Subject: Wooden robot kit with a walkie-talkie inside

Hello,

We run building workshops for children of eight and up, in schools and libraries. Each child builds a model, plays hard with it all afternoon and takes it home. We would like a wooden robot kit with a working walkie-talkie inside, and need about 5,000 a year. The children will use them in pairs.

The robot should stand on feet that look like tracks and roll when it is pushed. Its head should turn at least 75 degrees to each side and its arms should swing through at least 150 degrees. Both should stay where a child leaves them.

The finished robot goes home upright, arms down, in a carton 230 mm high, 130 mm wide and 55 mm deep inside. With its cells it should weigh no more than 200 g. It must not topple on a desk tilted by 8 degrees, whichever way it faces.

These robots get carried by the head and leaned on. The head must take the EN 71-1 twist of 0.34 N m and pull of 90 N, and a hand pressing on its top with 50 N. Any light that stands out must take a finger pressing with 25 N.

Speech goes one way at a time, on a licence-free band, over 100 m in the open. A light should show when the robot is sending. We stock AA cells, so please plan for 3 V and at most 1.1 W. The cells must be out of reach without a tool, but quick for our staff to change.

The children build it without wet glue or soldering. A finished circuit is fine, and our staff can help with small tools.

It should look cheerful and feel well made. This is a mid-priced product: cost matters, but a robot that falls apart in the first hour costs us more.

Kind regards,
Workshop purchasing

## Design

**What the afternoon does to it**

The hard cases are hands on the head: 0.34 N m of twist, 90 N of pull and 50 N of pressing. A finger puts 25 N on a light. I estimate 163 g with alkaline cells, so the weight is 1.6 N.

**1. One sheet for the whole robot**

All wooden pieces are laser-cut from 3 mm basswood plywood, and the coloured ones are printed first. At 5,000 a year this needs no tooling, and a changed slot is only a changed file. MDF is cheaper, but at 0.75 g/cm³ against 0.5 it adds about 40 g to some 80 g of wood, which breaks the 200 g limit.

Slots are 0.08 mm narrower than the sheet. A small nib at each end bites 0.2 mm into the tab, to hold the joint without glue; its grip is still to be measured. Slot width follows the measured sheet of each batch.

**2. Heavy cells low, radio high**

The cells lie across the body, 47 mm above the table. Putting them in the head would shorten the wiring, but it lifts 46 g by about 73 mm. The centre of mass would rise from an estimated 67 mm to 88 mm, and the tipping angle would fall from about 10 degrees to under 8.

The radio board stands in the head, close to the microphone, lights and antenna. With the board in the body, all of their leads would have to cross the turning neck. This way only four cores do: two for supply and two for the speaker.

From the chest backwards come gasket (2.7 mm), speaker basket (4.3), carrier plate (3) and cell holder (15). That is 25 mm of the 32 mm between the front and back plates.

**3. A neck that wires can pass**

A single screw on the axis would be simpler, but it could pass the twist only by clamping friction. Instead, two flat keys run through the head floor, three discs, a journal and the parts under the body roof. A wedge below draws the stack tight. Between the keys is a way of 8 x 7 mm, which passes the larger plug of 5.9 x 4.5 mm.

- **Bearing:** a 21 mm journal in a 21.4 mm hole in the body roof.
- **Friction:** a foam washer of 256 mm² at 6 kPa presses with 1.5 N.
- **Pull:** each key carries 45 N. Beside the wedge's eye 2 x 2.54 x 3 = 15.2 mm² is left, so the stress is 3 MPa.
- **Stops:** a sector meets a post on the cell frame at 90 degrees each way, which spares the wires. The twist gives 340 / 14.1 = 24 N there. Even at the post's tip, 24 x 3 / 12.5 is under 6 MPa, or 18 if only the core's grain runs up it. Basswood bears about 60.

The neck hole leaves only 5.3 mm of body roof in front and behind. Two chest tabs hold up the front strip, and the cell frame supports the rear edge on both sides of its neck notch.

**4. Shoulders that keep a pose**

Each arm turns on a 2 mm steel pin between two half-round cheeks. A foam washer of 71.5 mm² at 40 kPa presses it on the front cheek with 2.9 N. At a friction coefficient of 0.3 and a mean radius of 4.75 mm, that face alone holds 4 N mm. The arm needs about 0.1 N mm (0.5 g at 20 mm).

From the pivot to the middle of the claw, the arm measures 20 mm. At 27.5 mm an upright claw would rise 6 mm past the head's lower edge and block its turn. At 20 mm a raised claw stays 2 mm below that edge. The arm swings from 6 degrees out from plumb, where it meets the shoulder disc, to 176, where the claw meets the body roof.

**5. Wheels hidden in track-shaped feet**

Linked tracks would add dozens of small joints to a child's build. Each foot instead has two 20 mm wheels between plates shaped like a track. The axles are 25 mm apart, which leaves 5 mm between the wheels.

The axle ends are 3 x 4 mm, so their 5 mm diagonal turns in a waxed 5.5 mm hole. Drag is about 0.3 x 1.6 x 2.5 / 10 = 0.12 N. Pushed at shoulder height, the robot tips at 1.6 x 12 / 63 = 0.30 N. Pushed at mid-head, it tips at only 0.16 N.

**6. An antenna that fits the carton**

A straight quarter-wave wire for 433 MHz is 173 mm long. From a terminal on the board, 135 mm up, it would reach 308 mm. A coil of tinned phosphor bronze ends at 205 mm. Its leg passes a guide hole in the roof and is held in a screw terminal, so a bent antenna can be replaced.

**7. Lights and buttons that spare the board**

The LED flanges stand 0.2 mm above a plywood shelf. A pressing finger closes that gap and then loads the shelf, not the solder. Pressed home, both buttons stand 0.1 mm proud of the back, so a harder finger lands on wood.

**8. Cells behind one screw**

Two ribs hook the door behind a sill, and one captive M2 screw closes it. The same screw clamps the back plate. A ribbon lifts out the cells. The cost is four hook heads standing 3 mm outside the door.

**Bought parts**

- Two-cell AA holder with lead and a resettable fuse that holds 0.5 A
- 36 mm, 8 ohm, 0.5 W speaker
- Electret microphone, two LEDs, two switches, antenna terminal
- Keyed plugs of two sizes, so the leads can't be swapped
- Steel pins, push-on sleeves, M2 screws, inserts and nylon standoffs

**Making**

- Print one face of the sheet for the coloured pieces, then cut. Body sides, head sides, arms and lamps are cut as left and right pieces because the print has one side.
- Die-cut the foam rings and the PET neck spacer.
- Coil and tin the antenna. Supply the board soldered.

**Assembly and service**

1. Press discs on the axles, add foot plates and hubs, and press the feet into the floor.
2. Add the cell frame, then the speaker plate with holder and speaker, then the sides and shoulders.
3. Stack the neck through the body roof, drive in the wedge, and fit roof and back.
4. Build the head round the board, slide in the LED shelf, fit the antenna and press the head on its floor.
5. Pass both plugs up the neck, connect them and tie the leads.
6. Add gasket, chest, face, lamps, cells and door.

Cells need one screw undone. Board and antenna are reached by pulling off the face.

**Check against the brief**

- **Carton:** met. 205 of 230 mm high, 117 of 130 mm wide with arms down, 48 of 55 mm deep over the hook heads.
- **Mass, 200 g:** to be weighed. Nominal 140 g, estimated 163 g with alkaline cells.
- **Head turn, 75 degrees:** met at 90, with the arms up or down.
- **Arm swing, 150 degrees:** met at 170, with the head straight or turned.
- **Holding a pose:** met for the arms by calculation; the head is to be tested against the spring of its wires.
- **Rolling when pushed:** to be tested. The drag of about 0.12 N is close to the 0.16 N that tips the robot when it is pushed at mid-head. If it tips, the axle ends must get slimmer.
- **Tilt, 8 degrees:** to be tested; the estimate is 10. There is no brake, so it may roll away from about 4 degrees. The brief rules out only toppling, so test it with the wheels blocked, and ask the client whether it needs a brake.
- **Twist, 0.34 N m:** stop and post are sound by calculation; the rest of the path is to be tested.
- **Pull, 90 N:** not yet met. The keys carry it, but only tabs 64 mm apart hold down the body roof's rear strip. As a simple beam with half the pull at its middle, it sees up to 45 x 64 / 4 / 8 = 90 MPa, above basswood's 60, so it needs more tabs into the back, nearer the neck. The head shell is only pressed onto its floor. That is the weak link, and needs a lock.
- **Press, 50 N:** to be tested. The head roof sees 50 x 61 / 4 / 48 = 16 MPa. Its face grain must run from side to side. A palm meets the antenna and lamps first, and their strength has yet to be calculated.
- **Finger on a light, 25 N:** to be tested. The shelf sees 25 x 20 x 41 / 61 / 16.2 = 21 MPa at its notch, so its grain must run likewise.
- **Range, 100 m:** to be tested, as is speech; the controller's program is still to be written. The 433 MHz band is licence-free in Europe, but its limits on power and sending time are still to be checked. The program must also keep pairs in one room apart.
- **Light when sending:** to be tested; the red LED waits for the same program.
- **Supply, 1.1 W:** to be measured. The estimated peak is 3 V x 0.36 A = 1.08 W, which leaves little margin. Fresh cells give more than 3 V, so the controller must cap the volume.
- **Cells behind a tool:** met at the door, with one screw to undo. The pressed joints of the body round it are to be tested.
- **No wet glue or soldering:** met. Speaker and gasket have self-adhesive faces.
- **Hard play:** to be tested, with drops and repeated pulls on the pressed joints.
- **Cost:** not costed; the parts must be priced for 5,000 a year before release.

design.py (build123d, millimetres) builds the pieces and their assembly, and ends with product, the parts list, where each made piece names the folder of its shop programs. Its other words: bodies: what moves as one, the first standing still; joins: how the copies of a body hold; joints: a tree, each at 0 in the pose drawn; holds_by: the pair that keeps a setting, or hand, or load; flexible: thin and springy; stops: copies that meet at the end of a range; rolls: how it runs on the floor; cables: drawn only; order: each copy with the way it comes from, and how far; show: about six seconds of the product at work; along: threaded on before the wire is fixed; in_place: wound, tied or threaded where it sits; yearly: how many are made in a year; spec: the ratings, loads, sizes and flows of such a product; tools: tool points with their payload. Part 1 of 2:

FILE: design.py
"""Robot intercom: a push-together plywood robot with a toy walkie-talkie inside.

Left and right are as seen from the front. Plywood pieces are drawn flat, as they lie on the laser, with the printed face up.
A handed piece is drawn as the right one, and has a mirrored left one.
Eyes, visor, display, dial, keys and the three lines on each side are flat print, and are left off.
"""
from collections import namedtuple
from math import atan2, copysign, cos, degrees, radians, sin, tan

from build123d import *


# Sheet and push-fit joints
T = 3  # slots and stacks follow the sheet, as measured for each batch
PRESS = 0.08  # a slot is this much narrower than the sheet
LEAD_IN = 0.3
NIB_R, NIB_H, NIB_BITE = 0.8, 0.3, 0.2  # a crush nib at each end of a slot holds the tab, however the cut scatters
FINGER = 5
RUN = 0.4  # play between cut pieces that move, or that must not bind
WASHER_T, WASHER_GAP = 1.5, 1  # the foam washers of neck and shoulders are drawn free, and squeezed by a third

# Body
WIDTH, CHEST_H, CHEST_R = 80, 64, 6
CHEST_Z = 54
DEPTH = 32  # between the front and back plates, in body and head alike
RIM = 3  # chest and back stand proud of the box
BOX_X = WIDTH / 2 - RIM
INNER_X = BOX_X - T
INNER_H = CHEST_H - 2 * RIM - 2 * T
FLOOR_TOP, ROOF_UNDER = CHEST_Z - INNER_H / 2, CHEST_Z + INNER_H / 2
FLOOR_Z, ROOF_TOP = FLOOR_TOP - T, ROOF_UNDER + T
CHEST_TAB, ROOF_TAB_X = 5, 10
GRILLE_X, GRILLE_BAR, GRILLE_W = -6.5, 2, 1.5
GRILLE = [(51, 17, 14.5), (47.5, 13.5, 12), (43.5, 9.5, 9.5), (39, 4.5, 2.5)]  # height, left and right length
TOP_ROW_Z, TOP_SLOT_X, TOP_SLOT = 56, -9, (8.5, 2.2)
DOT_XS, DOT_D = (-18.5, -15.5), 1.5

# Speaker and its plate
SPEAKER_X, SPEAKER_Z = -8, 49
SPEAKER_D, SPEAKER_RIM, BASKET_D, BASKET_H, MAGNET_D, MAGNET_H = 36, 2, 21, 4.3, 17, 1.2
CONE_D, GASKET_D, GASKET_T, GASKET_GAP = 30, 38, 4, 2.7  # the gasket is drawn free, as it is stuck on the rim
TAG_R, TAG_PITCH, TAG = 14, 6, (3.5, 10, 3)
PLATE_Y = -DEPTH / 2 + GASKET_GAP + BASKET_H + T / 2
PLATE_TAB, PLATE_TAB_Z = 7, 41.5
PLATE_FOOT = 6

# Holder for two IEC LR6 (AA) cells, its frame and its door
HOLDER_L, HOLDER_W, HOLDER_H, HOLDER_WALL = 58, 32, 15, 1.2
HOLDER_Y, HOLDER_Z, HOLDER_SCREW_X = PLATE_Y + T / 2, 47, 22
CELL_D, CELL_L, CELL_TIP, CELL_PITCH = 14.3, 50.3, (5.1, 1.2), 15
CELL_BAY = 14.6  # takes the largest cell of IEC 60086
RIBBON_W, RIBBON_T, RIBBON_FOLD = 6, 0.15, 12
CELL_UP = HOLDER_WALL + RIBBON_T + CELL_D / 2
CLIP_L, CLIP_MOUTH, CLIP_H = 16, 13.6, 12
STUD_D, STUD_H, STEM_D, STEM_OUT = 4.5, 1.2, 2, 0.6
HOLDER_END = HOLDER_L / 2 - HOLDER_WALL
SPRING_D, SPRING_H = (7, 4.5), 2 * HOLDER_END - STUD_H - CELL_L
HOLDER_TOP = HOLDER_Z + HOLDER_W / 2
FUSE_W, FUSE_T, FUSE_L = 8, 3.5, 14  # the holder's PTC, over its sleeve
FUSE_X = HOLDER_L / 2 + FUSE_T / 2
FRAME_Y, FRAME_TAB_X = (DEPTH - T) / 2, 32
BACK_TAB = 8  # closes the slot for a tab of the frame, and carries the back
HATCH_W, HATCH_H = 55, 31
DOOR_LAP, DOOR_R, DOOR_SCREW_Z, DOOR_EAR_R = 2, 3, 67.5, 6
HOOK_X, HOOK_H, HOOK_TOE = 13, 26, 3
HOOK_TAB, HOOK_TAB_UPS, HOOK_SLIDE = 5, (6, 20), 3
HOOK_Z = HOLDER_Z - HATCH_H / 2 + RUN
HOOK_DEEP = DEPTH / 2 + T - (HOLDER_Y + CELL_UP + CELL_D / 2 + RUN)  # from the door to just short of the cells

# ISO 7045 M2 screws and their knurled inserts
M2, M2_PITCH, M2_CLEAR, SCREW_HEAD = 2, 0.4, 2.4, (4, 1.6)
SCREW_L, HOLDER_SCREW_L, ANTENNA_SCREW_L = 8, 5, 4
CAPTIVE_L, CAPTIVE_THREAD, CAPTIVE_WAIST = 10, 3, 1.5
KEEPER_D, KEEPER_BORE, KEEPER_T = 4, 1.45, 0.5
INSERT_D, INSERT_HOLE, INSERT_FLANGE = 3.25, 3.2, (5.5, 0.7)

# Feet
FOOT_X = 20.5
AXLE_Y = 12.5
WHEEL_D, DISCS, TREADS, TREAD_D, TREAD_DEEP = 20, 4, 18, 1.2, 0.5
AXLE_Z = WHEEL_D / 2
WHEEL_PLAY, HUB_PLAY = 0.5, 0.3
FOOT_PLATE_X = DISCS * T / 2 + WHEEL_PLAY + T / 2  # from the foot's middle
HUB_X = FOOT_PLATE_X + T + HUB_PLAY
HUB_D, AXLE_END_W = 12, 4
AXLE_W = 5.5  # under the wheel's discs
AXLE_BORE = 5.5  # clears the corners of the axle's ends, and is waxed
FOOT_END_Y, FOOT_END_R, FOOT_LEAN = 13, 9, 35  # the plates clear the floor when the axles settle in their bores
FOOT_TAB, FOOT_TAB_Y = 6, 7.5

# Shoulders and arms
SHOULDER_X, SHOULDER_Z = 46, 63
SHOULDER_D = 22
CHEEK_ROOT = SHOULDER_X - BOX_X - T  # from the pivot to the shoulder disc
CHEEK_CORNER, CHEEK_WINDOW = 1, 8
CHEEK_TAB = 10
CHEEK_Y = T + WASHER_GAP / 2
PIN_D, PIN_L, PIN_BORE, ARM_EYE = 2, 12, 1.8, 2.1  # ISO 2338 pin
SLEEVE_D, SLEEVE_L, SLEEVE_FLANGE = 4.2, 3.2, (7.6, 1)
ARM_ROOT_D = 11  # bears on the front cheek all round its window
ARM_WASHER_D, ARM_WASHER_BORE = 10, 3
ARM_L, ARM_W, ARM_BOW = 20, 8, 3  # a raised claw stays below the head, which can turn over it
CLAW_D, CLAW_BORE, CLAW_GAPE, CLAW_TURN = 20.5, 10, 126, 11
LEFT_POSE, RIGHT_POSE = 25, 20  # out from plumb
ARM_LOW, ARM_HIGH = 6.3, 176.4  # where the arm meets the shoulder disc and the claw meets the roof

# Neck
RING_D, WAIST_D, JOURNAL_D = 28, 24, 21
KEY_X, KEY_W, KEY_HEAD_W, KEY_TIP = 5.5, 8, 12, 4
WEDGE_L, WEDGE_H, WEDGE_HEAD, WEDGE_NOSE = 20, 3, 2, (3, 0.8)
WIRE_WAY, WIRE_WAY_R = 7, 2  # passes a JST PH plug, in front of the wedge
WIRE_WAY_Y = -(T + WIRE_WAY) / 2
SPACER_D, SPACER_R = JOURNAL_D - 2 * RUN, 0.5
NECK_TURN, LUG_R, STOP_POST = 90, 15.5, 5
RETAINER_Z = ROOF_UNDER - WASHER_GAP - T
STOP_Z = RETAINER_Z - T
FRAME_NOTCH = 19  # room for the lowest ring and the stop

# Head
HEAD_Z = ROOF_TOP + 3 * T
FACE_H, FACE_TOP_R, FACE_LOW_R = 57.5, 15, 8.5
EAR_Z, EAR, EAR_CAP, EAR_BEVEL = 120.5, (6, 20), (9.5, 14), (2.5, 1)  # reach and height
HEAD_X, HEAD_H = 32, 54
HEAD_TOP = HEAD_Z + HEAD_H
EYE_TAB_Z, CHIN_TAB, CHIN_TAB_X = 123.5, 3.5, 7
MIC_X, MIC_Z, MIC_HOLE_D, MIC_HOLE_R, MIC_HOLE_TURN = -12, 121.5, 1.5, 1.7, 5
SILL = 2  # the head's floor closes round the sides' fingers
LAMP_D, LAMP_X, LAMP_Z, STALK_W, STALK_LEAN = 23, 34, 163.5, 5.5, 25
STALK_H = LAMP_Z - HEAD_TOP
STALK_IN = STALK_H * tan(radians(STALK_LEAN))
STALK_HALF = STALK_W / 2 / cos(radians(STALK_LEAN))
LAMP_TAB = 4.5  # flush with the stalk's inner edge
LAMP_TAB_IN = STALK_IN + STALK_HALF - LAMP_TAB / 2

# LEDs (T-1 3/4) and antenna, which rise from the board through the head's roof
RISER_Y = -4.5
LED_XS, LED_Z = (-19, -10.5), HEAD_TOP - T + RUN / 2
LED_D, LED_H, LED_FLANGE, LED_PITCH, LED_LEG, LED_HOLE = 5, 8.6, (5.8, 1), 2.54, 0.5, 6.2
WIRE_D, COIL_R, COIL_PITCH, COIL_TURNS, WIRE_BEND = 0.8, 2.4, 1.55, 29, 1.6
ANTENNA_X, COIL_Z, ANTENNA_HOLE = 16, 160, 1
SHELF_BACK_Y, SHELF_NOTCH = -2.5, 3.5
SHELF_STEP = DEPTH / 2 - 3 * FINGER / 2  # from the face to the sides' first finger

# Radio board, with places from its middle
BOARD_W, BOARD_H, BOARD_T, BOARD_R, BOARD_Z = 54, 40, 1.6, 2, 122
BOARD_CORNERS, TALK_POST, BOARD_DRILL = (48, 34), (-0.5, 4.5), 2.2
BOARD_HOLES = [*[(i * BOARD_CORNERS[0] / 2, j * BOARD_CORNERS[1] / 2) for i in (-1, 1) for j in (-1, 1)], TALK_POST]
STANDOFF_L, STANDOFF_AF = 15, 4.5
BOARD_BACK = DEPTH / 2 - STANDOFF_L
BOARD_FRONT = BOARD_BACK - BOARD_T
LEAD_OUT = 1.2  # clipped leads stand out of the board
LED_UP, LED_DRILL = 12, 0.9
TERMINAL_AT, TERMINAL, TERMINAL_PITCH, TERMINAL_DRILL = (ANTENNA_X, 15), (5, 5, 8), 3, 1.2
TERMINAL_BORE, TERMINAL_FLOOR = 2, 0.5
MIC_AT, MIC_D, MIC_H, MIC_STAND, MIC_PITCH, MIC_DRILL = (MIC_X, MIC_Z - BOARD_Z), 9.7, 6.7, 8, 2.54, 0.9
Connector = namedtuple("Connector", "at size off pitch drill top")
CELL_PLUG = Connector((4, -14.5), (5.9, 4.5, 6), 0.55, 2, 0.75, 8)  # JST PH
SPEAKER_PLUG = Connector((-4, -14.5), (4.5, 3.5, 4.5), 0.45, 1.5, 0.75, 5.6)  # JST ZH, so that the leads can't be swapped
SOCKET_WALL, PLUG_KEY, PLUG_GRIP = 0.5, 1.2, 0.05
TALK_AT, TALK_BODY, TALK_PINS, TALK_DRILL, TALK_STEM, TALK_STROKE = (-0.5, -4), (6, 6, 3.6), (6.5, 4.5), 1.1, 3.5, 0.25
POWER_AT, POWER_BODY, POWER_PINS, POWER_DRILL, POWER_STEM, POWER_STROKE = (14.5, -14.5), (9.8, 9.2, 10), (5, 6), 0.9, 3, 2.5
BUTTON_D, BUTTON_H, BUTTON_HOLE = 6, 6.5, 7.5
BUTTON_PROUD = 0.1  # when pressed home; a harder finger lands on the wood, and spares the board

# Leads of 28 AWG, and the cable tie that binds them to an ear of the speaker plate
LEAD_D, LEAD_LANE, LEAD_BEND = 1, 1.6, 4
TIE_X, TIE_W, TIE_T, TIE_HEAD = 22, 2.5, 1, (4.5, 3.5, 4.5)
TIE_EAR_TOP = HOLDER_TOP + RUN + 2 * T


def polar(r, angle):
    return r * cos(radians(angle)), r * sin(radians(angle))


def tongue(length, width):
    """A tab along x, with a lead-in at each corner."""
    with BuildSketch() as sketch:
        Rectangle(length, width)
        chamfer(sketch.vertices(), LEAD_IN)
    return sketch.sketch


def slot(width, open_side=0):
    """The slot for a tab of that width, along x, with a nib at each end. At an edge it opens toward +y (1) or -y (-1)."""
    with BuildSketch() as sketch:
        with Locations((0, 0), (0, open_side * T / 2)):
            Rectangle(width + 2 * NIB_H, T - PRESS)
        with GridLocations(width + 2 * (NIB_R - NIB_BITE), 0, 2, 1):
            Circle(NIB_R, mode=Mode.SUBTRACT)
    return sketch.sketch


def deck(width):
    """A floor or roof, notched at both ends for the fingers of the walls."""
    with BuildSketch() as sketch:
        Rectangle(width, DEPTH)
        for side in (-1, 1):
            with Locations((side * (width - T) / 2, 0)), GridLocations(0, 2 * FINGER, 1, 2):
                add(slot(FINGER, -side), rotation=90, mode=Mode.SUBTRACT)
    return sketch.sketch


def wall(height):
    """A side wall with two fingers above and two below."""
    with BuildSketch() as sketch:
        Rectangle(DEPTH, height - 2 * T)
        with GridLocations(2 * FINGER, 0, 2, 1):
            add(tongue(height, FINGER), rotation=90)
    return sketch.sketch


def key_way():
    """Slots for both neck keys, and the wires' way between them."""
    with BuildSketch() as sketch:
        with Locations((0, WIRE_WAY_Y)):
            Rectangle(2 * KEY_X - T + PRESS, WIRE_WAY)
        fillet(sketch.vertices().group_by(Axis.Y)[0], WIRE_WAY_R)
        with GridLocations(2 * KEY_X, 0, 2, 1):
            add(slot(KEY_W), rotation=90)
    return sketch.sketch


def left_hand(piece):
    with BuildPart() as part:
        mirror(piece, about=Plane.YZ)
    return part.part


# Body

def body_deck():
    """What floor and roof share. The cell frame's tabs show at the rear edge."""
    with BuildSketch() as sketch:
        add(deck(2 * BOX_X))
        with Locations((0, DEPTH / 2)), GridLocations(2 * FRAME_TAB_X, 0, 2, 1):
            add(tongue(2 * T, BACK_TAB), rotation=90)
        with Locations((0, FRAME_Y)), GridLocations(2 * FRAME_TAB_X, 0, 2, 1):
            add(slot(T), mode=Mode.SUBTRACT)
    return sketch.sketch


def make_chest():
    with BuildPart() as part:
        with BuildSketch():
            RectangleRounded(WIDTH, CHEST_H, CHEST_R)
            up = (INNER_H + T) / 2
            with Locations((-ROOF_TAB_X, up), (ROOF_TAB_X, up), (0, -up)):
                add(slot(CHEST_TAB), mode=Mode.SUBTRACT)
            for z, *lengths in GRILLE:
                for side, length in zip((-1, 1), lengths):
                    with Locations((GRILLE_X + side * (GRILLE_BAR + length) / 2, z - CHEST_Z)):
                        SlotOverall(length, GRILLE_W, mode=Mode.SUBTRACT)
            with Locations((TOP_SLOT_X, TOP_ROW_Z - CHEST_Z)):
                SlotOverall(*TOP_SLOT, mode=Mode.SUBTRACT)
            with Locations(*[(x, TOP_ROW_Z - CHEST_Z) for x in DOT_XS]):
                Circle(DOT_D / 2, mode=Mode.SUBTRACT)
        extrude(amount=T)
    return part.part


def make_body_back():
    """The door and its screw clamp it on the cell frame. Its slots."""
    with BuildPart() as part:
        with BuildSketch():
            RectangleRounded(WIDTH, CHEST_H, CHEST_R)
            with GridLocations(2 * FRAME_TAB_X, INNER_H + T, 2, 2):
                add(slot(BACK_TAB), mode=Mode.SUBTRACT)
            with Locations((0, HOLDER_Z - CHEST_Z)):
                RectangleRounded(HATCH_W, HATCH_H, LEAD_IN, mode=Mode.SUBTRACT)
            with Locations((0, DOOR_SCREW_Z - CHEST_Z)):
                Circle((KEEPER_D + RUN) / 2, mode=Mode.SUBTRACT)
        extrude(amount=T)
    return part.part


def make_body_side():
    with BuildPart() as part:
        with BuildSketch():
            add(wall(INNER_H + 2 * T))
            with Locations((PLATE_Y, PLATE_TAB_Z - CHEST_Z)):
                add(slot(PLATE_TAB), rotation=90, mode=Mode.SUBTRACT)
            with Locations((0, SHOULDER_Z - CHEST_Z)), GridLocations(2 * CHEEK_Y, 0, 2, 1):
                add(slot(CHEEK_TAB), rotation=90, mode=Mode.SUBTRACT)
        extrude(amount=T)
    return part.part


def make_left_body_side():
    return left_hand(make_body_side())


def make_body_floor():
    with BuildPart() as part:
        with BuildSketch():
            add(body_deck())
            with Locations((0, -DEPTH / 2)):
                add(tongue(2 * T, CHEST_TAB), rotation=90)
            with GridLocations(2 * FOOT_X, 0, 2, 1):  # slots for the feet and the speaker plate
                with GridLocations(2 * FOOT_PLATE_X, 2 * FOOT_TAB_Y, 2, 2):
                    add(slot(FOOT_TAB), rotation=90, mode=Mode.SUBTRACT)
                with Locations((0, PLATE_Y)):
                    add(slot(PLATE_FOOT), mode=Mode.SUBTRACT)
        extrude(amount=T)
    return part.part


def make_body_roof():
    with BuildPart() as part:
        with BuildSketch():
            add(body_deck())
            with Locations((0, -DEPTH / 2)), GridLocations(2 * ROOF_TAB_X, 0, 2, 1):
                add(tongue(2 * T, CHEST_TAB), rotation=90)
            Circle((JOURNAL_D + RUN) / 2, mode=Mode.SUBTRACT)  # the neck's bearing
        extrude(amount=T)
    return part.part


def make_speaker_plate():
    """Presses the speaker on its gasket, and carries the cell holder on its back and the cable tie on its ear. Origin: middle of the lower edge."""
    with BuildPart() as part:
        with BuildSketch():
            Rectangle(2 * INNER_X, HOLDER_TOP - FLOOR_TOP, align=(Align.CENTER, Align.MIN))
            with Locations((TIE_X, TIE_EAR_TOP - 3 * T / 2 - FLOOR_TOP)):
                RectangleRounded(3 * T, 3 * T, T / 3)
                Rectangle(T, T, mode=Mode.SUBTRACT)
            with Locations((0, PLATE_TAB_Z - FLOOR_TOP)):
                add(tongue(2 * BOX_X, PLATE_TAB))
            with GridLocations(2 * FOOT_X, 0, 2, 1):
                add(tongue(2 * T, PLATE_FOOT), rotation=90)
            with Locations((SPEAKER_X, SPEAKER_Z - FLOOR_TOP)):
                Circle((MAGNET_D + RUN) / 2, mode=Mode.SUBTRACT)
            with Locations((0, HOLDER_Z - FLOOR_TOP)), GridLocations(2 * HOLDER_SCREW_X, 0, 2, 1):
                Circle(INSERT_HOLE / 2, mode=Mode.SUBTRACT)
        extrude(amount=T)
    return part.part


def make_cell_frame():
    """Locked in floor and roof, it takes the door's screw and hooks, and its post stops the neck. Its tabs show in the roof."""
    with BuildPart() as part:
        with BuildSketch():
            Rectangle(2 * INNER_X, INNER_H)
            with GridLocations(2 * FRAME_TAB_X, 0, 2, 1):
                add(tongue(INNER_H + 2 * T, T), rotation=90)
            with Locations((0, INNER_H / 2)):
                RectangleRounded(FRAME_NOTCH, 2 * (ROOF_UNDER - STOP_Z + RUN), LEAD_IN, mode=Mode.SUBTRACT)
            with Locations((0, STOP_Z - RUN - CHEST_Z)):
                add(tongue(2 * T, STOP_POST), rotation=90)
            with Locations((0, HOLDER_Z - CHEST_Z)):
                RectangleRounded(HATCH_W, HATCH_H, LEAD_IN, mode=Mode.SUBTRACT)
            with Locations((0, DOOR_SCREW_Z - CHEST_Z)):
                Circle(INSERT_HOLE / 2, mode=Mode.SUBTRACT)
        extrude(amount=T)
    return part.part


def make_door():
    """Battery door, hooked below and screwed above."""
    with BuildPart() as part:
        with BuildSketch():
            RectangleRounded(HATCH_W + 2 * (DOOR_LAP + 1), HATCH_H + 2 * DOOR_LAP, DOOR_R)
            with Locations((0, DOOR_SCREW_Z - HOLDER_Z - DOOR_EAR_R)):
                SlotCenterToCenter(2 * DOOR_EAR_R, 2 * DOOR_EAR_R, rotation=90)
            with Locations((0, DOOR_SCREW_Z - HOLDER_Z)):
                Circle(M2_CLEAR / 2, mode=Mode.SUBTRACT)
            with Locations(*[(0, HOOK_Z + up + HOOK_TAB / 2 - HOLDER_Z) for up in HOOK_TAB_UPS]), GridLocations(2 * HOOK_X, 0, 2, 1):
                Rectangle(T - PRESS, HOOK_TAB + HOOK_SLIDE + RUN, align=(Align.CENTER, Align.MAX), mode=Mode.SUBTRACT)
        extrude(amount=T)
    return part.part


def make_door_hook():
    """A rib that backs both cells, with a toe behind the frame's sill. Its tabs pass the door and slide up over it; the sill keeps them there."""
    with BuildPart() as part:
        with BuildSketch() as sketch:
            Rectangle(HOOK_DEEP, HOOK_H, align=(Align.MAX, Align.MIN))
            with Locations((-2 * T - RUN, 0)):
                Rectangle(HOOK_DEEP - 2 * T - RUN, HOOK_TOE, align=(Align.MAX, Align.MAX))
            chamfer(sketch.vertices().group_by(Axis.Y)[0], 2 * LEAD_IN)
            with Locations(*[(T, up) for up in HOOK_TAB_UPS]):
                Rectangle(T, HOOK_TAB, align=(Align.MAX, Align.CENTER))
                with Locations((T / 2, HOOK_SLIDE / 2)):
                    RectangleRounded(T, HOOK_TAB + HOOK_SLIDE, 2 * LEAD_IN)
                with Locations((0, -HOOK_TAB / 2)):
                    Rectangle(T / 2, T / 2, align=(Align.MIN, Align.MIN))
        extrude(amount=T)
    return part.part


# Feet

def make_foot_plate():
    """Shaped as the side of a track. Origin: between the axles."""
    top = FLOOR_Z - AXLE_Z
    out, up = polar(FOOT_END_R, FOOT_LEAN)
    knee = (FOOT_END_Y + out, up)
    shoulder = (knee[0] - (top - up) * tan(radians(FOOT_LEAN)), top)
    with BuildPart() as part:
        with BuildSketch():
            with BuildLine():
                Line((0, -FOOT_END_R), (FOOT_END_Y, -FOOT_END_R))
                CenterArc((FOOT_END_Y, 0), FOOT_END_R, -90, 90 + FOOT_LEAN)
                Polyline(knee, shoulder, (0, top))
                mirror(about=Plane.YZ)
            make_face()
            with Locations((0, top)), GridLocations(2 * FOOT_TAB_Y, 0, 2, 1):
                add(tongue(2 * T, FOOT_TAB), rotation=90)
            with GridLocations(2 * AXLE_Y, 0, 2, 1):
                Circle(AXLE_BORE / 2, mode=Mode.SUBTRACT)
        extrude(amount=T)
    return part.part


def make_wheel_disc():
    with BuildPart() as part:
        with BuildSketch():
            Circle(WHEEL_D / 2)
            with PolarLocations((WHEEL_D + TREAD_D) / 2 - TREAD_DEEP, TREADS):
                Circle(TREAD_D / 2, mode=Mode.SUBTRACT)
            add(slot(AXLE_W), rotation=90, mode=Mode.SUBTRACT)
        extrude(amount=T)
    return part.part


def make_axle():
    """Its slim ends turn in the foot plates; each hub is pressed on until it is flush."""
    with BuildPart() as part:
        with BuildSketch():
            add(tongue(2 * HUB_X + T, AXLE_END_W))
            add(tongue(DISCS * T, AXLE_W))
        extrude(amount=T)
    return part.part


def make_hub():
    with BuildPart() as part:
        with BuildSketch():
            Circle(HUB_D / 2)
            add(slot(AXLE_END_W), rotation=90, mode=Mode.SUBTRACT)
        extrude(amount=T)
    return part.part


# Shoulders and arms, drawn as the right ones with the pivot at the origin

def make_shoulder_disc():
    with BuildPart() as part:
        with BuildSketch():
            Circle(SHOULDER_D / 2)
            with GridLocations(2 * CHEEK_Y, 0, 2, 1):
                add(slot(CHEEK_TAB), rotation=90, mode=Mode.SUBTRACT)
        extrude(amount=T)
    return part.part


def cheek():
    """A half round whose tab passes the shoulder disc and the body's side."""
    with BuildSketch() as sketch:
        with Locations((CHEEK_CORNER - CHEEK_ROOT, 0)):
            Circle(SHOULDER_D / 2)
        with Locations((-CHEEK_ROOT, 0)):
            Rectangle(SHOULDER_D, SHOULDER_D, align=(Align.MAX, Align.CENTER), mode=Mode.SUBTRACT)
        fillet(sketch.vertices().group_by(Axis.X)[0], CHEEK_CORNER)
        with Locations((-CHEEK_ROOT, 0)):
            add(tongue(4 * T, CHEEK_TAB))
    return sketch.sketch


def make_front_cheek():
    with BuildPart() as part:
        extrude(cheek(), amount=T)
        Hole(CHEEK_WINDOW / 2)
    return part.part


def make_rear_cheek():
    with BuildPart() as part:
        extrude(cheek(), amount=T)
        Hole(PIN_BORE / 2)
    return part.part


def make_arm():
    """Hangs along -y, bowed toward the body."""
    claw = (0, -ARM_L)
    with BuildPart() as part:
        with BuildSketch():
            with BuildLine(mode=Mode.PRIVATE):
                spine = ThreePointArc((0, 0), (-ARM_BOW, -ARM_L / 2), claw)
                fingers = CenterArc(claw, (CLAW_D + CLAW_BORE) / 4, CLAW_TURN + CLAW_GAPE / 2 - 90, 360 - CLAW_GAPE)
            SlotArc(spine, ARM_W)
            Circle(ARM_ROOT_D / 2)
            with Locations(claw):
                Circle(CLAW_BORE / 2, mode=Mode.SUBTRACT)
            SlotArc(fingers, (CLAW_D - CLAW_BORE) / 2)
        extrude(amount=T)
        Hole(ARM_EYE / 2)
    return part.part


def make_left_arm():
    return left_hand(make_arm())


def make_shoulder_washer():
    """Microcellular polyurethane foam of 40 kPa at a third's squeeze. It presses the arm on the front cheek with 2.9 N, which holds 11 N mm."""
    return ring(ARM_WASHER_D, ARM_WASHER_BORE, WASHER_T)


# Neck

def keyed_disc(diameter):
    with BuildPart() as part:
        with BuildSketch():
            Circle(diameter / 2)
            add(key_way(), mode=Mode.SUBTRACT)
        extrude(amount=T)
    return part.part


def make_neck_ring():
    """Two lie between head and body. A third, under the roof."""
    return keyed_disc(RING_D)


def make_neck_waist():
    return keyed_disc(WAIST_D)


def make_neck_journal():
    """Turns in the body's roof."""
    return keyed_disc(JOURNAL_D)


def make_neck_stop():
    """Its sector points forward; after a quarter turn either way, an end of it meets the cell frame's post squarely."""
    with BuildPart() as part:
        with BuildSketch():
            with Locations((0, -STOP_POST / 2)):
                Rectangle(2 * LUG_R, LUG_R, align=(Align.CENTER, Align.MAX))
            Circle(LUG_R, mode=Mode.INTERSECT)
            Circle(WAIST_D / 2)
            add(key_way(), mode=Mode.SUBTRACT)
        extrude(amount=T)
    return part.part


def make_neck_key():
    """Its head lies on the head's floor, all the neck's plates are pressed up its shank, and the wedge passes its eye below them."""
    stack = HEAD_Z + T - STOP_Z
    shank = stack + WEDGE_H + KEY_TIP
    with BuildPart() as part:
        with BuildSketch():
            Rectangle(KEY_HEAD_W, T, align=(Align.CENTER, Align.MIN))
            with Locations((0, (T - shank) / 2)):
                add(tongue(shank + T, KEY_W), rotation=90)
            with Locations((0, -stack - WEDGE_H + PRESS)):
                Rectangle(T - PRESS, WEDGE_H + NIB_H, align=(Align.CENTER, Align.MIN), mode=Mode.SUBTRACT)
            with Locations((0, NIB_R - NIB_BITE - stack)):
                Circle(NIB_R)
        extrude(amount=T)
    return part.part


def make_neck_wedge():
    """Driven through both keys, it draws the stack tight and carries the body when the head is pulled. Origin: middle of its upper edge."""
    end, shoulder, (nose, rise) = WEDGE_L / 2, KEY_X + T / 2, WEDGE_NOSE
    with BuildPart() as part:
        with BuildSketch():
            Polygon((end, 0), (-end, 0), (-end, rise - WEDGE_H), (nose - end, -WEDGE_H), (shoulder, -WEDGE_H),
                    (shoulder, -WEDGE_H - WEDGE_HEAD), (end, -WEDGE_H - WEDGE_HEAD), align=None)
        extrude(amount=T)
    return part.part


def ring(outside, bore, thickness):
    with BuildPart() as part:
        with BuildSketch():
            Circle(outside / 2)
            Circle(bore / 2, mode=Mode.SUBTRACT)
        extrude(amount=thickness)
    return part.part


def make_neck_spacer():
    """Lies under the journal, and leaves the washer the same gap whatever the sheet's thickness. The keys centre it clear of the roof, and it is open at the wires' way."""
    with BuildPart() as part:
        with BuildSketch() as sketch:
            Circle(SPACER_D / 2)
            Rectangle(2 * KEY_X + T + RUN, KEY_W + RUN, mode=Mode.SUBTRACT)
            Rectangle(2 * KEY_X - T + RUN, SPACER_D, align=(Align.CENTER, Align.MAX), mode=Mode.SUBTRACT)
            fillet(sketch.vertices(), SPACER_R)
        extrude(amount=WASHER_GAP)
    return part.part


def make_neck_washer():
    """Open-cell polyurethane foam of 6 kPa at a third's squeeze (ISO 3386). Between the lowest ring and the roof it presses with 1.5 N, which holds 21 N mm."""
    return ring(RING_D, JOURNAL_D + RUN, WASHER_T)


def make_speaker_gasket():
    """Soft polyurethane foam, squeezed between the speaker's rim and the chest."""
    return ring(GASKET_D, CONE_D, GASKET_T)


# Head

def head_panel():
    """Outline and slots that face and back share. Origin: middle of the lower edge."""
    with BuildSketch() as sketch:
        Rectangle(WIDTH, FACE_H, align=(Align.CENTER, Align.MIN))
        fillet(sketch.vertices().group_by(Axis.Y)[-1], FACE_TOP_R)
        fillet(sketch.vertices().group_by(Axis.Y)[0], FACE_LOW_R)
        with Locations((0, EYE_TAB_Z - HEAD_Z)), GridLocations(2 * HEAD_X - T, 0, 2, 1):
            add(slot(T), rotation=90, mode=Mode.SUBTRACT)
        with Locations((0, T / 2)), GridLocations(2 * CHIN_TAB_X, 0, 2, 1):
            add(slot(CHIN_TAB, -1), mode=Mode.SUBTRACT)
    return sketch.sketch


def make_face_plate():
    (reach, high), (cap_reach, cap_high), (run, drop) = EAR, EAR_CAP, EAR_BEVEL
    ear = [(0, high / 2), (reach - run, high / 2), (reach, high / 2 - drop), (reach, cap_high / 2), (cap_reach, cap_high / 2)]
    ear = [(WIDTH / 2 + x, EAR_Z - HEAD_Z + y) for x, y in [(x, -y) for x, y in ear] + ear[::-1]]
    with BuildPart() as part:
        with BuildSketch():
            add(head_panel())
            mirror(Polygon(*ear, align=None), about=Plane.YZ)
            with Locations((MIC_X, MIC_Z - HEAD_Z)), PolarLocations(MIC_HOLE_R, 3, MIC_HOLE_TURN):
                Circle(MIC_HOLE_D / 2, mode=Mode.SUBTRACT)
        extrude(amount=T)
    return part.part


def make_head_back():
    """Its printed face looks forward, where it stands out round the head."""
    with BuildPart() as part:
        with BuildSketch():
            add(head_panel())
            with Locations((0, BOARD_Z - HEAD_Z)):  # holes for the board's screws and both buttons
                with Locations(*BOARD_HOLES):
                    Circle(M2_CLEAR / 2, mode=Mode.SUBTRACT)
                with Locations(TALK_AT, POWER_AT):
                    Circle(BUTTON_HOLE / 2, mode=Mode.SUBTRACT)
            with Locations((0, HEAD_H - T / 2)), GridLocations(2 * ROOF_TAB_X, 0, 2, 1):  # for the roof's tabs
                add(slot(CHEST_TAB), mode=Mode.SUBTRACT)
        extrude(amount=T)
    return part.part


def make_head_side():
    with BuildPart() as part:
        with BuildSketch():
            add(wall(HEAD_H))
            with Locations((0, EYE_TAB_Z - HEAD_Z - HEAD_H / 2)):
                add(tongue(DEPTH + 2 * T, T))
            with Locations((-DEPTH / 2, HEAD_H / 2 - T)):  # step for the shelf
                Rectangle(SHELF_STEP, T, align=(Align.MIN, Align.MAX), mode=Mode.SUBTRACT)
        extrude(amount=T)
    return part.part


def make_left_head_side():
    return left_hand(make_head_side())


def make_led_shelf():
    """Slides in under the roof, on the sides' steps, so that both LEDs stand on their flanges; the face shuts it in."""
    with BuildPart() as part:
        with BuildSketch() as sketch:
            with Locations((0, -DEPTH / 2)):
                Rectangle(2 * (HEAD_X - T) - RUN, DEPTH / 2 + SHELF_BACK_Y, align=(Align.CENTER, Align.MIN))
                chamfer(sketch.vertices().group_by(Axis.Y)[-1], T / 3)
                Rectangle(2 * HEAD_X, SHELF_STEP, align=(Align.CENTER, Align.MIN))
            with Locations(*[(x, RISER_Y - LED_LEG - RUN / 2) for x in (*LED_XS, ANTENNA_X)]):
                Rectangle(SHELF_NOTCH, T, align=(Align.CENTER, Align.MIN), mode=Mode.SUBTRACT)
        extrude(amount=T)
    return part.part


def make_head_floor():
    with BuildPart() as part:
        with BuildSketch():
            Rectangle(2 * HEAD_X, DEPTH)
            RectangleRounded(2 * (HEAD_X + SILL), 3 * FINGER + 2 * T, SILL / 2)
            with GridLocations(2 * HEAD_X - T, 2 * FINGER, 2, 2):
                add(slot(FINGER), rotation=90, mode=Mode.SUBTRACT)
            with GridLocations(2 * CHIN_TAB_X, 0, 2, 1):
                add(tongue(DEPTH + 2 * T, CHIN_TAB), rotation=90)
            add(key_way(), mode=Mode.SUBTRACT)
        extrude(amount=T)
    return part.part


def make_head_roof():
    with BuildPart() as part:
        with BuildSketch():
            add(deck(2 * HEAD_X))
            with Locations((0, DEPTH / 2)), GridLocations(2 * ROOF_TAB_X, 0, 2, 1):  # tabs into the back
                add(tongue(2 * T, CHEST_TAB), rotation=90)
            with GridLocations(2 * (LAMP_X - LAMP_TAB_IN), 0, 2, 1):
                add(slot(LAMP_TAB), mode=Mode.SUBTRACT)
            with Locations(*[(x, RISER_Y) for x in LED_XS]):
                Circle(LED_HOLE / 2, mode=Mode.SUBTRACT)
            with Locations((ANTENNA_X, RISER_Y)):  # guides the antenna's leg
                Circle(ANTENNA_HOLE / 2, mode=Mode.SUBTRACT)
        extrude(amount=T)
    return part.part


def make_lamp():
    """The right lamp, with the middle of its disc at the origin."""
    with BuildPart() as part:
        with BuildSketch():
            Circle(LAMP_D / 2)
            Polygon((STALK_HALF, 0), (-STALK_HALF, 0), (-STALK_IN - STALK_HALF, -STALK_H), (-STALK_IN + STALK_HALF, -STALK_H), align=None)
            with Locations((-LAMP_TAB_IN, -STALK_H - (T - LEAD_IN) / 2)):
                add(tongue(T + LEAD_IN, LAMP_TAB), rotation=90)
        extrude(amount=T)
    return part.part


def make_left_lamp():
    return left_hand(make_lamp())


# Radio

ANTENNA_Z = BOARD_Z + TERMINAL_AT[1] - TERMINAL[1] / 2 + TERMINAL_FLOOR
ANTENNA_LEG = COIL_Z - ANTENNA_Z
COIL_RISE = degrees(atan2(COIL_PITCH, radians(360) * COIL_R))


def make_antenna():
    """A straight leg on the z axis, which passes the roof into the board's terminal, and a right-handed coil."""
    leg_top = (0, 0, ANTENNA_LEG - WIRE_BEND * cos(radians(COIL_RISE)))
    coil_start = Vector(0, WIRE_BEND * (1 - sin(radians(COIL_RISE))), ANTENNA_LEG)
    with BuildPart() as part:
        with BuildLine():
            Line((0, 0, 0), leg_top)
            TangentArc(leg_top, coil_start, tangent=(0, 0, 1))
        with BuildSketch():
            Circle(WIRE_D / 2)
        sweep()
        with BuildLine():
            coil = Helix(COIL_PITCH, COIL_TURNS * COIL_PITCH, COIL_R, coil_start - Vector(COIL_R, 0, 0))
        with BuildSketch(Plane(coil @ 0, z_dir=coil % 0)):
            Circle(WIRE_D / 2)
        sweep(is_frenet=True)
    return part.part


def make_radio_board():
    """Parts face the robot's face; both switches stand on the underside."""
    leads = [((x, LED_UP), (LED_PITCH, 0, 2, 1), LED_DRILL) for x in LED_XS]
    leads += [(plug.at, (plug.pitch, 0, 2, 1), plug.drill) for plug in (SPEAKER_PLUG, CELL_PLUG)]
    leads += [(MIC_AT, (MIC_PITCH, 0, 2, 1), MIC_DRILL), (TERMINAL_AT, (TERMINAL_PITCH, 0, 2, 1), TERMINAL_DRILL)]
    leads += [(TALK_AT, (*TALK_PINS, 2, 2), TALK_DRILL), (POWER_AT, (*POWER_PINS, 2, 2), POWER_DRILL)]
    with BuildPart() as part:
        with BuildSketch():
            RectangleRounded(BOARD_W, BOARD_H, BOARD_R)
            with Locations(*BOARD_HOLES):
                Circle(BOARD_DRILL / 2, mode=Mode.SUBTRACT)
            for at, grid, drill in leads:
                with Locations(at), GridLocations(*grid):
                    Circle(drill / 2, mode=Mode.SUBTRACT)
        extrude(amount=BOARD_T)
    return part.part


# Bought parts

UP = (Align.CENTER, Align.CENTER, Align.MIN)
DOWN = (Align.CENTER, Align.CENTER, Align.MAX)
PIN_THROUGH = BOARD_T + LEAD_OUT


def make_led():
    """Its legs are formed square to reach the board."""
    drop, reach = LED_Z - BOARD_Z - LED_UP, BOARD_BACK + LEAD_OUT - RISER_Y
    with BuildPart() as part:
        Cylinder(LED_D / 2, LED_H - LED_D / 2, align=UP)
        with Locations((0, 0, LED_H - LED_D / 2)):
            Sphere(LED_D / 2)
        Cylinder(LED_FLANGE[0] / 2, LED_FLANGE[1], align=UP)
        for x in (-LED_PITCH / 2, LED_PITCH / 2):
            with BuildLine() as leg:
                FilletPolyline((x, 0, 0), (x, 0, -drop), (x, reach, -drop), radius=2 * LED_LEG)
            with BuildSketch(Location((x, 0, 0))):
                Rectangle(LED_LEG, LED_LEG)
            sweep(path=leg.line)
    return part.part


def make_microphone():
    with BuildPart() as part:
        Cylinder(MIC_D / 2 - 1, MIC_STAND, align=UP)
        with Locations((0, 0, MIC_STAND)):
            Cylinder(MIC_D / 2, MIC_H, align=UP)
        chamfer(part.edges().sort_by(Axis.Z)[-1], LEAD_IN)
        with GridLocations(MIC_PITCH, 0, 2, 1):
            Cylinder(MIC_DRILL / 3, PIN_THROUGH, align=DOWN)
    return part.part


def make_antenna_terminal():
    """Its screw presses the wire on the side of the bore that lies next to the board."""
    bore_up = BOARD_FRONT - RISER_Y + (TERMINAL_BORE - WIRE_D) / 2
    with BuildPart() as part:
        Box(*TERMINAL, align=UP)
        with Locations((0, TERMINAL_FLOOR, bore_up)):
            Cylinder(TERMINAL_BORE / 2, TERMINAL[1], rotation=(90, 0, 0), mode=Mode.SUBTRACT)
        with Locations((0, 0, bore_up - TERMINAL_BORE / 4)):
            Cylinder(M2 / 2, TERMINAL[2], align=UP, mode=Mode.SUBTRACT)
        with GridLocations(TERMINAL_PITCH, 0, 2, 1):
            Cylinder(TERMINAL_DRILL / 3, PIN_THROUGH, align=DOWN)
    return part.part


def socket(kind):
    """The slit in its wall keys the plug."""
    w, d, h = kind.size
    with BuildPart() as part:
        with Locations((0, -kind.off, 0)):
            Box(w, d, h, align=UP)
            with Locations((0, 0, h / 4)):
                Box(w - 2 * SOCKET_WALL, d - 2 * SOCKET_WALL, h, align=UP, mode=Mode.SUBTRACT)
                with Locations((0, d / 2, 0)):
                    Box(PLUG_KEY, 3 * SOCKET_WALL, h, align=UP, mode=Mode.SUBTRACT)
        with GridLocations(kind.pitch, 0, 2, 1):
            Cylinder(kind.drill / 3, PIN_THROUGH, align=DOWN)
    return part.part


def plug(kind):
    """Drawn where it sits in its socket."""
    w, d, h = kind.size
    with BuildPart() as part:
        with Locations((0, -kind.off, h / 4)):
            Box(w - 2 * SOCKET_WALL + PLUG_GRIP, d - 2 * SOCKET_WALL + PLUG_GRIP, kind.top - h / 4, align=UP)
            chamfer(part.edges().group_by(Axis.Z)[0], LEAD_IN)
            with Locations((0, d / 2 - SOCKET_WALL, 1)):
                Box(PLUG_KEY, 2 * SOCKET_WALL, 3 * h / 4 - 1, align=UP)
        with Locations((0, -kind.off, kind.top)):
            Box(w, d, 1, align=DOWN)
    return part.part


def make_cell_socket():
    return socket(CELL_PLUG)


def make_cell_plug():
    return plug(CELL_PLUG)


def make_speaker_socket():
    return socket(SPEAKER_PLUG)


def make_speaker_plug():
    return plug(SPEAKER_PLUG)


def switch_body(size, pins, drill, stem, stroke):
    with BuildPart() as part:
        Box(*size, align=UP)
        with Locations((0, 0, size[2])):
            Cylinder(stem / 2 + 0.05, size[2] / 2 + stroke, align=DOWN, mode=Mode.SUBTRACT)
        with Locations((0, 0, 1)), GridLocations(*pins, 2, 2):
            Cylinder(drill / 3, PIN_THROUGH + 1, align=DOWN)
    return part.part


def switch_button(size, stem, stroke):
    top = STANDOFF_L + T + BUTTON_PROUD + stroke
    with BuildPart() as part:
        with Locations((0, 0, top)):
            Cylinder(BUTTON_D / 2, BUTTON_H, align=DOWN)
            fillet(part.edges().sort_by(Axis.Z)[-1], 1)
            Cylinder(stem / 2, top - size[2] / 2, align=DOWN)
    return part.part


def make_talk_switch():
    return switch_body(TALK_BODY, TALK_PINS, TALK_DRILL, TALK_STEM, TALK_STROKE)


def make_talk_button():
    return switch_button(TALK_BODY, TALK_STEM, TALK_STROKE)


def make_power_switch():
    return switch_body(POWER_BODY, POWER_PINS, POWER_DRILL, POWER_STEM, POWER_STROKE)


def make_power_button():
    return switch_button(POWER_BODY, POWER_STEM, POWER_STROKE)


def make_speaker():
    """Its rim lies on z = 0 and its magnet points up."""
    rim, cone, back = SPEAKER_D / 2, CONE_D / 2, BASKET_H + MAGNET_H
    with BuildPart() as part:
        with BuildSketch(Plane.XZ):
            Polygon((0, 0.5), (MAGNET_D / 3, 1.3), (cone, 0.5), (cone, 0), (rim, 0), (rim, SPEAKER_RIM),
                    (BASKET_D / 2, SPEAKER_RIM), (BASKET_D / 2, BASKET_H), (MAGNET_D / 2, BASKET_H),
                    (MAGNET_D / 2, back - LEAD_IN), (MAGNET_D / 2 - LEAD_IN, back), (0, back), align=None)
        revolve(axis=Axis.Z)
        with Locations((-TAG_R, 0, SPEAKER_RIM)):
            Box(TAG[0], TAG[1], TAG[2] - SPEAKER_RIM, align=UP)
    return part.part


def make_cell_holder():
    with BuildPart() as part:
        Box(HOLDER_L, HOLDER_W, HOLDER_H, align=UP)
        with Locations((0, 0, HOLDER_WALL)):
            Box(2 * HOLDER_END, HOLDER_W - 2 * HOLDER_WALL, HOLDER_H, align=UP, mode=Mode.SUBTRACT)
        Box(CLIP_L, HOLDER_W, CLIP_H, align=UP)
        with Locations((0, 0, CELL_UP)), GridLocations(0, CELL_PITCH, 1, 2):
            Cylinder(CELL_BAY / 2, CLIP_L, rotation=(0, 90, 0), mode=Mode.SUBTRACT)
            Box(CLIP_L, CLIP_MOUTH, CELL_D, align=UP, mode=Mode.SUBTRACT)
            Cylinder(STEM_D / 2, HOLDER_L, rotation=(0, 90, 0), mode=Mode.SUBTRACT)
        with GridLocations(2 * HOLDER_SCREW_X, 0, 2, 1):
            Hole(M2_CLEAR / 2)
    return part.part


def make_plus_stud():
    with BuildPart() as part:
        Cylinder(STUD_D / 2, STUD_H, align=UP)
        Cylinder(STEM_D / 2, HOLDER_WALL + STEM_OUT, align=DOWN)
    return part.part


def make_minus_spring():
    """The holder's conical spring, as the cell compresses it from 8 mm."""
    with BuildPart() as part:
        Cone(SPRING_D[0] / 2, SPRING_D[1] / 2, SPRING_H, align=UP)
        Cylinder(STEM_D / 2, HOLDER_WALL + STEM_OUT, align=DOWN)
    return part.part


def make_fuse():
    """The holder's PTC, which its maker sleeves and fixes over the plus stud, with the red core leaving at the top."""
    with BuildPart() as part:
        Box(FUSE_W, FUSE_L, FUSE_T, align=UP)
        fillet(part.edges().filter_by(Axis.Y), 1)
        Cylinder(STEM_D / 2, STEM_OUT, align=UP, mode=Mode.SUBTRACT)
    return part.part


def make_pull_ribbon():
    """A holder screw pins its middle. Each tail runs under a cell, up the well, and lies folded under the door."""
    half, high = HOLDER_W / 2 - HOLDER_WALL, DEPTH / 2 + T - RUN - HOLDER_Y - HOLDER_WALL
    with BuildPart() as part:
        with BuildSketch(Plane.YZ):
            with Locations((0, high / 2)):
                RectangleRounded(2 * half, high, T)
                RectangleRounded(2 * (half - RIBBON_T), high - 2 * RIBBON_T, T - RIBBON_T, mode=Mode.SUBTRACT)
            with Locations((0, high)):
                Rectangle(2 * (half - RIBBON_FOLD), T, mode=Mode.SUBTRACT)
        extrude(amount=RIBBON_W / 2, both=True)
        Hole(M2 / 2, T)
    return part.part


def make_cable_tie():
    """Drawn tight round the ear and four cores, with its tail clipped. Origin: the ear's top."""
    with BuildPart() as part:
        with BuildSketch():
            with Locations((0, LEAD_D - T / 2)):
                RectangleRounded(T + 2 * TIE_T, T + 2 * LEAD_D + 2 * TIE_T, TIE_T)
                Rectangle(T, T + 2 * LEAD_D, mode=Mode.SUBTRACT)
        extrude(amount=TIE_W / 2, both=True)
        with Locations((T / 2, 0, 0)):
            Box(*TIE_HEAD, align=(Align.MIN, Align.CENTER, Align.CENTER))
    return part.part


def make_cell():
    with BuildPart() as part:
        Cylinder(CELL_D / 2, CELL_L - CELL_TIP[1], align=UP)
        chamfer(part.edges().filter_by(GeomType.CIRCLE), 0.4)
        Cylinder(CELL_TIP[0] / 2, CELL_L, align=UP)
    return part.part


def make_screw(length=SCREW_L):
    d, h = SCREW_HEAD
    with BuildPart() as part:
        Cylinder(d / 2, h, align=UP)
        fillet(part.edges().sort_by(Axis.Z)[-1], 0.9)
        with Locations((0, 0, h)):
            for turn in (0, 90):
                Box(M2, 0.5, 1, rotation=(0, 0, turn), align=DOWN, mode=Mode.SUBTRACT)
        Cylinder(M2 / 2, length, align=DOWN)
        chamfer(part.edges().sort_by(Axis.Z)[0], 0.24)
    return part.part


def make_holder_screw():
    return make_screw(HOLDER_SCREW_L)


def make_antenna_screw():
    return make_screw(ANTENNA_SCREW_L)


def make_door_screw():
    """A captive screw: its shank is waisted from the head to a short thread."""
    screw = make_screw(CAPTIVE_L)
    with BuildPart() as part:
        add(screw)
        with BuildSketch():
            Circle(M2)
            Circle(CAPTIVE_WAIST / 2, mode=Mode.SUBTRACT)
        extrude(amount=CAPTIVE_THREAD - CAPTIVE_L, mode=Mode.SUBTRACT)
    return part.part


def make_screw_keeper():
    """The door screw's thread winds through it once; then it grips the waist, and keeps the screw in the door."""
    return ring(KEEPER_D, KEEPER_BORE, KEEPER_T)


def make_standoff():
    with BuildPart() as part:
        with BuildSketch():
            RegularPolygon(STANDOFF_AF / 2, 6, major_radius=False)
            Circle(M2 / 2, mode=Mode.SUBTRACT)
        extrude(amount=STANDOFF_L)
    return part.part

def make_insert():
    """Its screw draws the flange onto the wood. The knurl, 3.6 over its crests, is drawn at its root."""
    with BuildPart() as part:
        Cylinder(INSERT_D / 2, T - LEAD_IN, align=UP)
        chamfer(part.edges().sort_by(Axis.Z)[-1], LEAD_IN)
        Cylinder(INSERT_FLANGE[0] / 2, INSERT_FLANGE[1], align=DOWN)
        Hole(M2 / 2)
    return part.part


def make_pin():
    with BuildPart() as part:
        Cylinder(PIN_D / 2, PIN_L, align=UP)
        chamfer(part.edges().filter_by(GeomType.CIRCLE), 0.2)
    return part.part


def make_sleeve():
    with BuildPart() as part:
        Cylinder(SLEEVE_D / 2, SLEEVE_L, align=UP)
        fillet(part.edges().sort_by(Axis.Z)[-1], LEAD_IN)
        Cylinder(SLEEVE_FLANGE[0] / 2, SLEEVE_FLANGE[1], align=UP)
        Hole(PIN_BORE / 2)
    return part.part


# Places

def forward(x, y, z):
    """The piece's z points to the front, its y up."""
    return Plane((x, y, z), (1, 0, 0), (0, -1, 0)).location


def rearward(x, y, z):
    """The piece's z points to the rear, its y up."""
    return Plane((x, y, z), (-1, 0, 0), (0, 1, 0)).location


def across(x, y, z):
    """A plate that faces the front, centred on y at the point."""
    return forward(x, y + T / 2, z)


def along(x, y, z, side=1):
    """A plate that faces the right (1) or the left (-1), centred on x at the point."""
    return Plane((x - side * T / 2, y, z), (0, side, 0), (side, 0, 0)).location


def on_board(at):
    return forward(at[0], BOARD_FRONT, BOARD_Z + at[1])


def under_board(at):
    return rearward(at[0], BOARD_BACK, BOARD_Z + at[1])


def in_holder(row, end, inward=0):
    """On the axis of the upper (1) or lower (-1) cell, looking in from one end of the holder."""
    return Plane((end * (HOLDER_END - inward), CELL_Y, HOLDER_Z + row * CELL_PITCH / 2), z_dir=(-end, 0, 0)).location


SIDES = (-1, 1)
AXLES = {f"{hand} {end} wheel": (i * FOOT_X, j * AXLE_Y) for hand, i in zip(("left", "right"), SIDES) for end, j in zip(("front", "rear"), SIDES)}
BOARD_SCREWS = [(x, BOARD_Z + up) for x, up in BOARD_HOLES]
INSERTS = [*[(i * HOLDER_SCREW_X, HOLDER_Y - T, HOLDER_Z) for i in SIDES], (0, FRAME_Y - T / 2, DOOR_SCREW_Z)]
ARM_Y = T - CHEEK_Y  # the arm lies against the front cheek
SPEAKER_Y = -DEPTH / 2 + GASKET_GAP
BAY_Y, CELL_Y = HOLDER_Y + HOLDER_WALL, HOLDER_Y + CELL_UP

if __name__ == "__main__":
    foot_plate, wheel_disc, axle, hub = make_foot_plate(), make_wheel_disc(), make_axle(), make_hub()
    shoulder_disc, rear_cheek, washer, pin, sleeve = make_shoulder_disc(), make_rear_cheek(), make_shoulder_washer(), make_pin(), make_sleeve()
    neck_ring, neck_key = make_neck_ring(), make_neck_key()
    hook, screw, insert, standoff = make_door_hook(), make_screw(), make_insert(), make_standoff()
    cell, stud, spring, holder_screw = make_cell(), make_plus_stud(), make_minus_spring(), make_holder_screw()
    assembly = Compound(children=[
        Location((0, 0, FLOOR_Z)) * make_body_floor(),  # Body floor-1
        Location((0, 0, ROOF_UNDER)) * make_body_roof(),  # Body roof-1
        along(T / 2 - BOX_X, 0, CHEST_Z, -1) * make_left_body_side(),  # Left body side-1
        along(BOX_X - T / 2, 0, CHEST_Z) * make_body_side(),  # Body side-1
        forward(0, -DEPTH / 2, CHEST_Z) * make_chest(),  # Chest-1
        rearward(0, DEPTH / 2, CHEST_Z) * make_body_back(),  # Body back-1
        across(0, PLATE_Y, FLOOR_TOP) * make_speaker_plate(),  # Speaker plate-1
        across(0, FRAME_Y, CHEST_Z) * make_cell_frame(),  # Cell frame-1
        rearward(SPEAKER_X, SPEAKER_Y, SPEAKER_Z) * make_speaker(),  # Speaker-1
        rearward(SPEAKER_X, SPEAKER_Y - GASKET_T, SPEAKER_Z) * make_speaker_gasket(),  # Speaker gasket-1
        rearward(0, HOLDER_Y, HOLDER_Z) * make_cell_holder(),  # Cell holder-1
        *[in_holder(i, i) * stud for i in SIDES],  # Plus stud
        *[in_holder(i, -i) * spring for i in SIDES],  # Minus spring
        *[in_holder(i, -i, SPRING_H) * cell for i in SIDES],  # Cell
        rearward(HOLDER_SCREW_X, BAY_Y, HOLDER_Z) * make_pull_ribbon(),  # Pull ribbon-1
        rearward(-HOLDER_SCREW_X, BAY_Y, HOLDER_Z) * holder_screw,  # Holder screw-1
        rearward(HOLDER_SCREW_X, BAY_Y + RIBBON_T, HOLDER_Z) * holder_screw,  # Holder screw-2
        *[rearward(x, y, z) * insert for x, y, z in INSERTS],  # Insert
        along((HOLDER_L + T) / 2, CELL_Y, HOLDER_Z + CELL_PITCH / 2) * make_fuse(),  # Fuse-1
        along(TIE_X + T / 2, PLATE_Y, TIE_EAR_TOP) * make_cable_tie(),  # Cable tie-1
        rearward(0, DEPTH / 2 + T, HOLDER_Z) * make_door(),  # Door-1
        *[along(i * HOOK_X, DEPTH / 2 + T, HOOK_Z) * hook for i in SIDES],  # Door hook
        rearward(0, DEPTH / 2 + 2 * T, DOOR_SCREW_Z) * make_door_screw(),  # Door screw-1
        rearward(0, DEPTH / 2, DOOR_SCREW_Z) * make_screw_keeper(),  # Screw keeper-1
        *[along(i * FOOT_X + j * FOOT_PLATE_X, 0, AXLE_Z, j) * foot_plate for i in SIDES for j in SIDES],  # Foot plate
        *[across(x, y, AXLE_Z) * axle for x, y in AXLES.values()],  # Axle
        *[along(x + (k - (DISCS - 1) / 2) * T, y, AXLE_Z) * wheel_disc for x, y in AXLES.values() for k in range(DISCS)],  # Wheel disc
        *[along(x + i * HUB_X, y, AXLE_Z, i) * hub for x, y in AXLES.values() for i in SIDES],  # Hub
        *[along(i * (BOX_X + T / 2), 0, SHOULDER_Z, i) * shoulder_disc for i in SIDES],  # Shoulder disc
        across(-SHOULDER_X, CHEEK_Y, SHOULDER_Z) * Rot(Z=180) * rear_cheek,  # Rear cheek-1
        across(SHOULDER_X, CHEEK_Y, SHOULDER_Z) * rear_cheek,  # Rear cheek-2
        across(-SHOULDER_X, -CHEEK_Y, SHOULDER_Z) * Rot(Z=180) * make_front_cheek(),  # Yellow cheek-1
        across(SHOULDER_X, -CHEEK_Y, SHOULDER_Z) * make_front_cheek(),  # Teal cheek-1
        across(-SHOULDER_X, ARM_Y, SHOULDER_Z) * Rot(Z=-LEFT_POSE) * make_left_arm(),  # Left arm-1
        across(SHOULDER_X, ARM_Y, SHOULDER_Z) * Rot(Z=RIGHT_POSE) * make_arm(),  # Arm-1
        *[forward(i * SHOULDER_X, CHEEK_Y - T / 2, SHOULDER_Z) * washer for i in SIDES],  # Shoulder washer
        *[rearward(i * SHOULDER_X, (ARM_Y + CHEEK_Y - PIN_L) / 2, SHOULDER_Z) * pin for i in SIDES],  # Pin
        *[forward(i * SHOULDER_X, ARM_Y - T / 2, SHOULDER_Z) * sleeve for i in SIDES],  # Sleeve
        *[rearward(i * SHOULDER_X, CHEEK_Y + T / 2, SHOULDER_Z) * sleeve for i in SIDES],  # Sleeve
        *[Location((0, 0, z)) * neck_ring for z in (ROOF_TOP, HEAD_Z - T, RETAINER_Z)],  # Neck ring
        Location((0, 0, ROOF_TOP + T)) * make_neck_waist(),  # Neck waist-1
        Location((0, 0, ROOF_UNDER)) * make_neck_journal(),  # Neck journal-1
        Location((0, 0, RETAINER_Z + T)) * make_neck_spacer(),  # Neck spacer-1
        Location((0, 0, RETAINER_Z + T)) * make_neck_washer(),  # Neck washer-1
        Location((0, 0, STOP_Z)) * make_neck_stop(),  # Neck stop-1
        *[along(i * KEY_X, 0, HEAD_Z + T) * neck_key for i in SIDES],  # Neck key
        across(0, 0, STOP_Z) * make_neck_wedge(),  # Neck wedge-1
        Location((0, 0, HEAD_Z)) * make_head_floor(),  # Head floor-1
        Location((0, 0, HEAD_TOP - T)) * make_head_roof(),  # Head roof-1
        along(T / 2 - HEAD_X, 0, HEAD_Z + HEAD_H / 2, -1) * make_left_head_side(),  # Left head side-1
        along(HEAD_X - T / 2, 0, HEAD_Z + HEAD_H / 2) * make_head_side(),  # Head side-1
        Location((0, 0, HEAD_TOP - 2 * T)) * make_led_shelf(),  # LED shelf-1
        forward(0, -DEPTH / 2, HEAD_Z) * make_face_plate(),  # Face plate-1
        forward(0, DEPTH / 2 + T, HEAD_Z) * make_head_back(),  # Head back-1
        across(-LAMP_X, 0, LAMP_Z) * make_left_lamp(),  # Left lamp-1
        across(LAMP_X, 0, LAMP_Z) * make_lamp(),  # Lamp-1
        forward(0, BOARD_BACK, BOARD_Z) * make_radio_board(),  # Radio board-1
        *[rearward(x, BOARD_BACK, z) * standoff for x, z in BOARD_SCREWS],  # Standoff
        *[forward(x, BOARD_FRONT, z) * screw for x, z in BOARD_SCREWS],  # Board screw
        *[rearward(x, DEPTH / 2 + T, z) * screw for x, z in BOARD_SCREWS],  # Back screw
        Location((ANTENNA_X, RISER_Y, ANTENNA_Z)) * make_antenna(),  # Antenna-1
        on_board(TERMINAL_AT) * make_antenna_terminal(),  # Antenna terminal-1
        forward(ANTENNA_X, RISER_Y - WIRE_D / 2 - ANTENNA_SCREW_L, BOARD_Z + TERMINAL_AT[1]) * make_antenna_screw(),  # Antenna screw-1
        Location((LED_XS[0], RISER_Y, LED_Z)) * make_led(),  # Green LED-1
        Location((LED_XS[1], RISER_Y, LED_Z)) * make_led(),  # Red LED-1
        on_board(MIC_AT) * make_microphone(),  # Microphone-1
        on_board(CELL_PLUG.at) * make_cell_socket(),  # Cell socket-1
        on_board(CELL_PLUG.at) * make_cell_plug(),  # Cell plug-1
        on_board(SPEAKER_PLUG.at) * make_speaker_socket(),  # Speaker socket-1
        on_board(SPEAKER_PLUG.at) * make_speaker_plug(),  # Speaker plug-1
        under_board(TALK_AT) * make_talk_switch(),  # Talk switch-1
        under_board(TALK_AT) * make_talk_button(),  # Talk button-1
        under_board(POWER_AT) * make_power_switch(),  # Power switch-1
        under_board(POWER_AT) * make_power_button(),  # Power button-1
    ])


def copies(name, *numbers):
    return [f"{name}-{n}" for n in numbers]


def plywood(finish, *names, folder=None):
    return {name: {"folder": folder or name.lower().replace(" ", "_"), "material": "plywood", "finish": finish} for name in names}


def pressed(piece, *others):
    return [[piece, other, "press"] for other in others]


def put(names, way=None, travel=None):
    step = {"put": [names] if isinstance(names, str) else names}
    return step | {"from": way, "travel": travel} if way else step


def wheel_discs(k):
    return copies("Wheel disc", *range(DISCS * k + 1, DISCS * (k + 1) + 1))


def hubs(k):
    return copies("Hub", 2 * k + 1, 2 * k + 2)
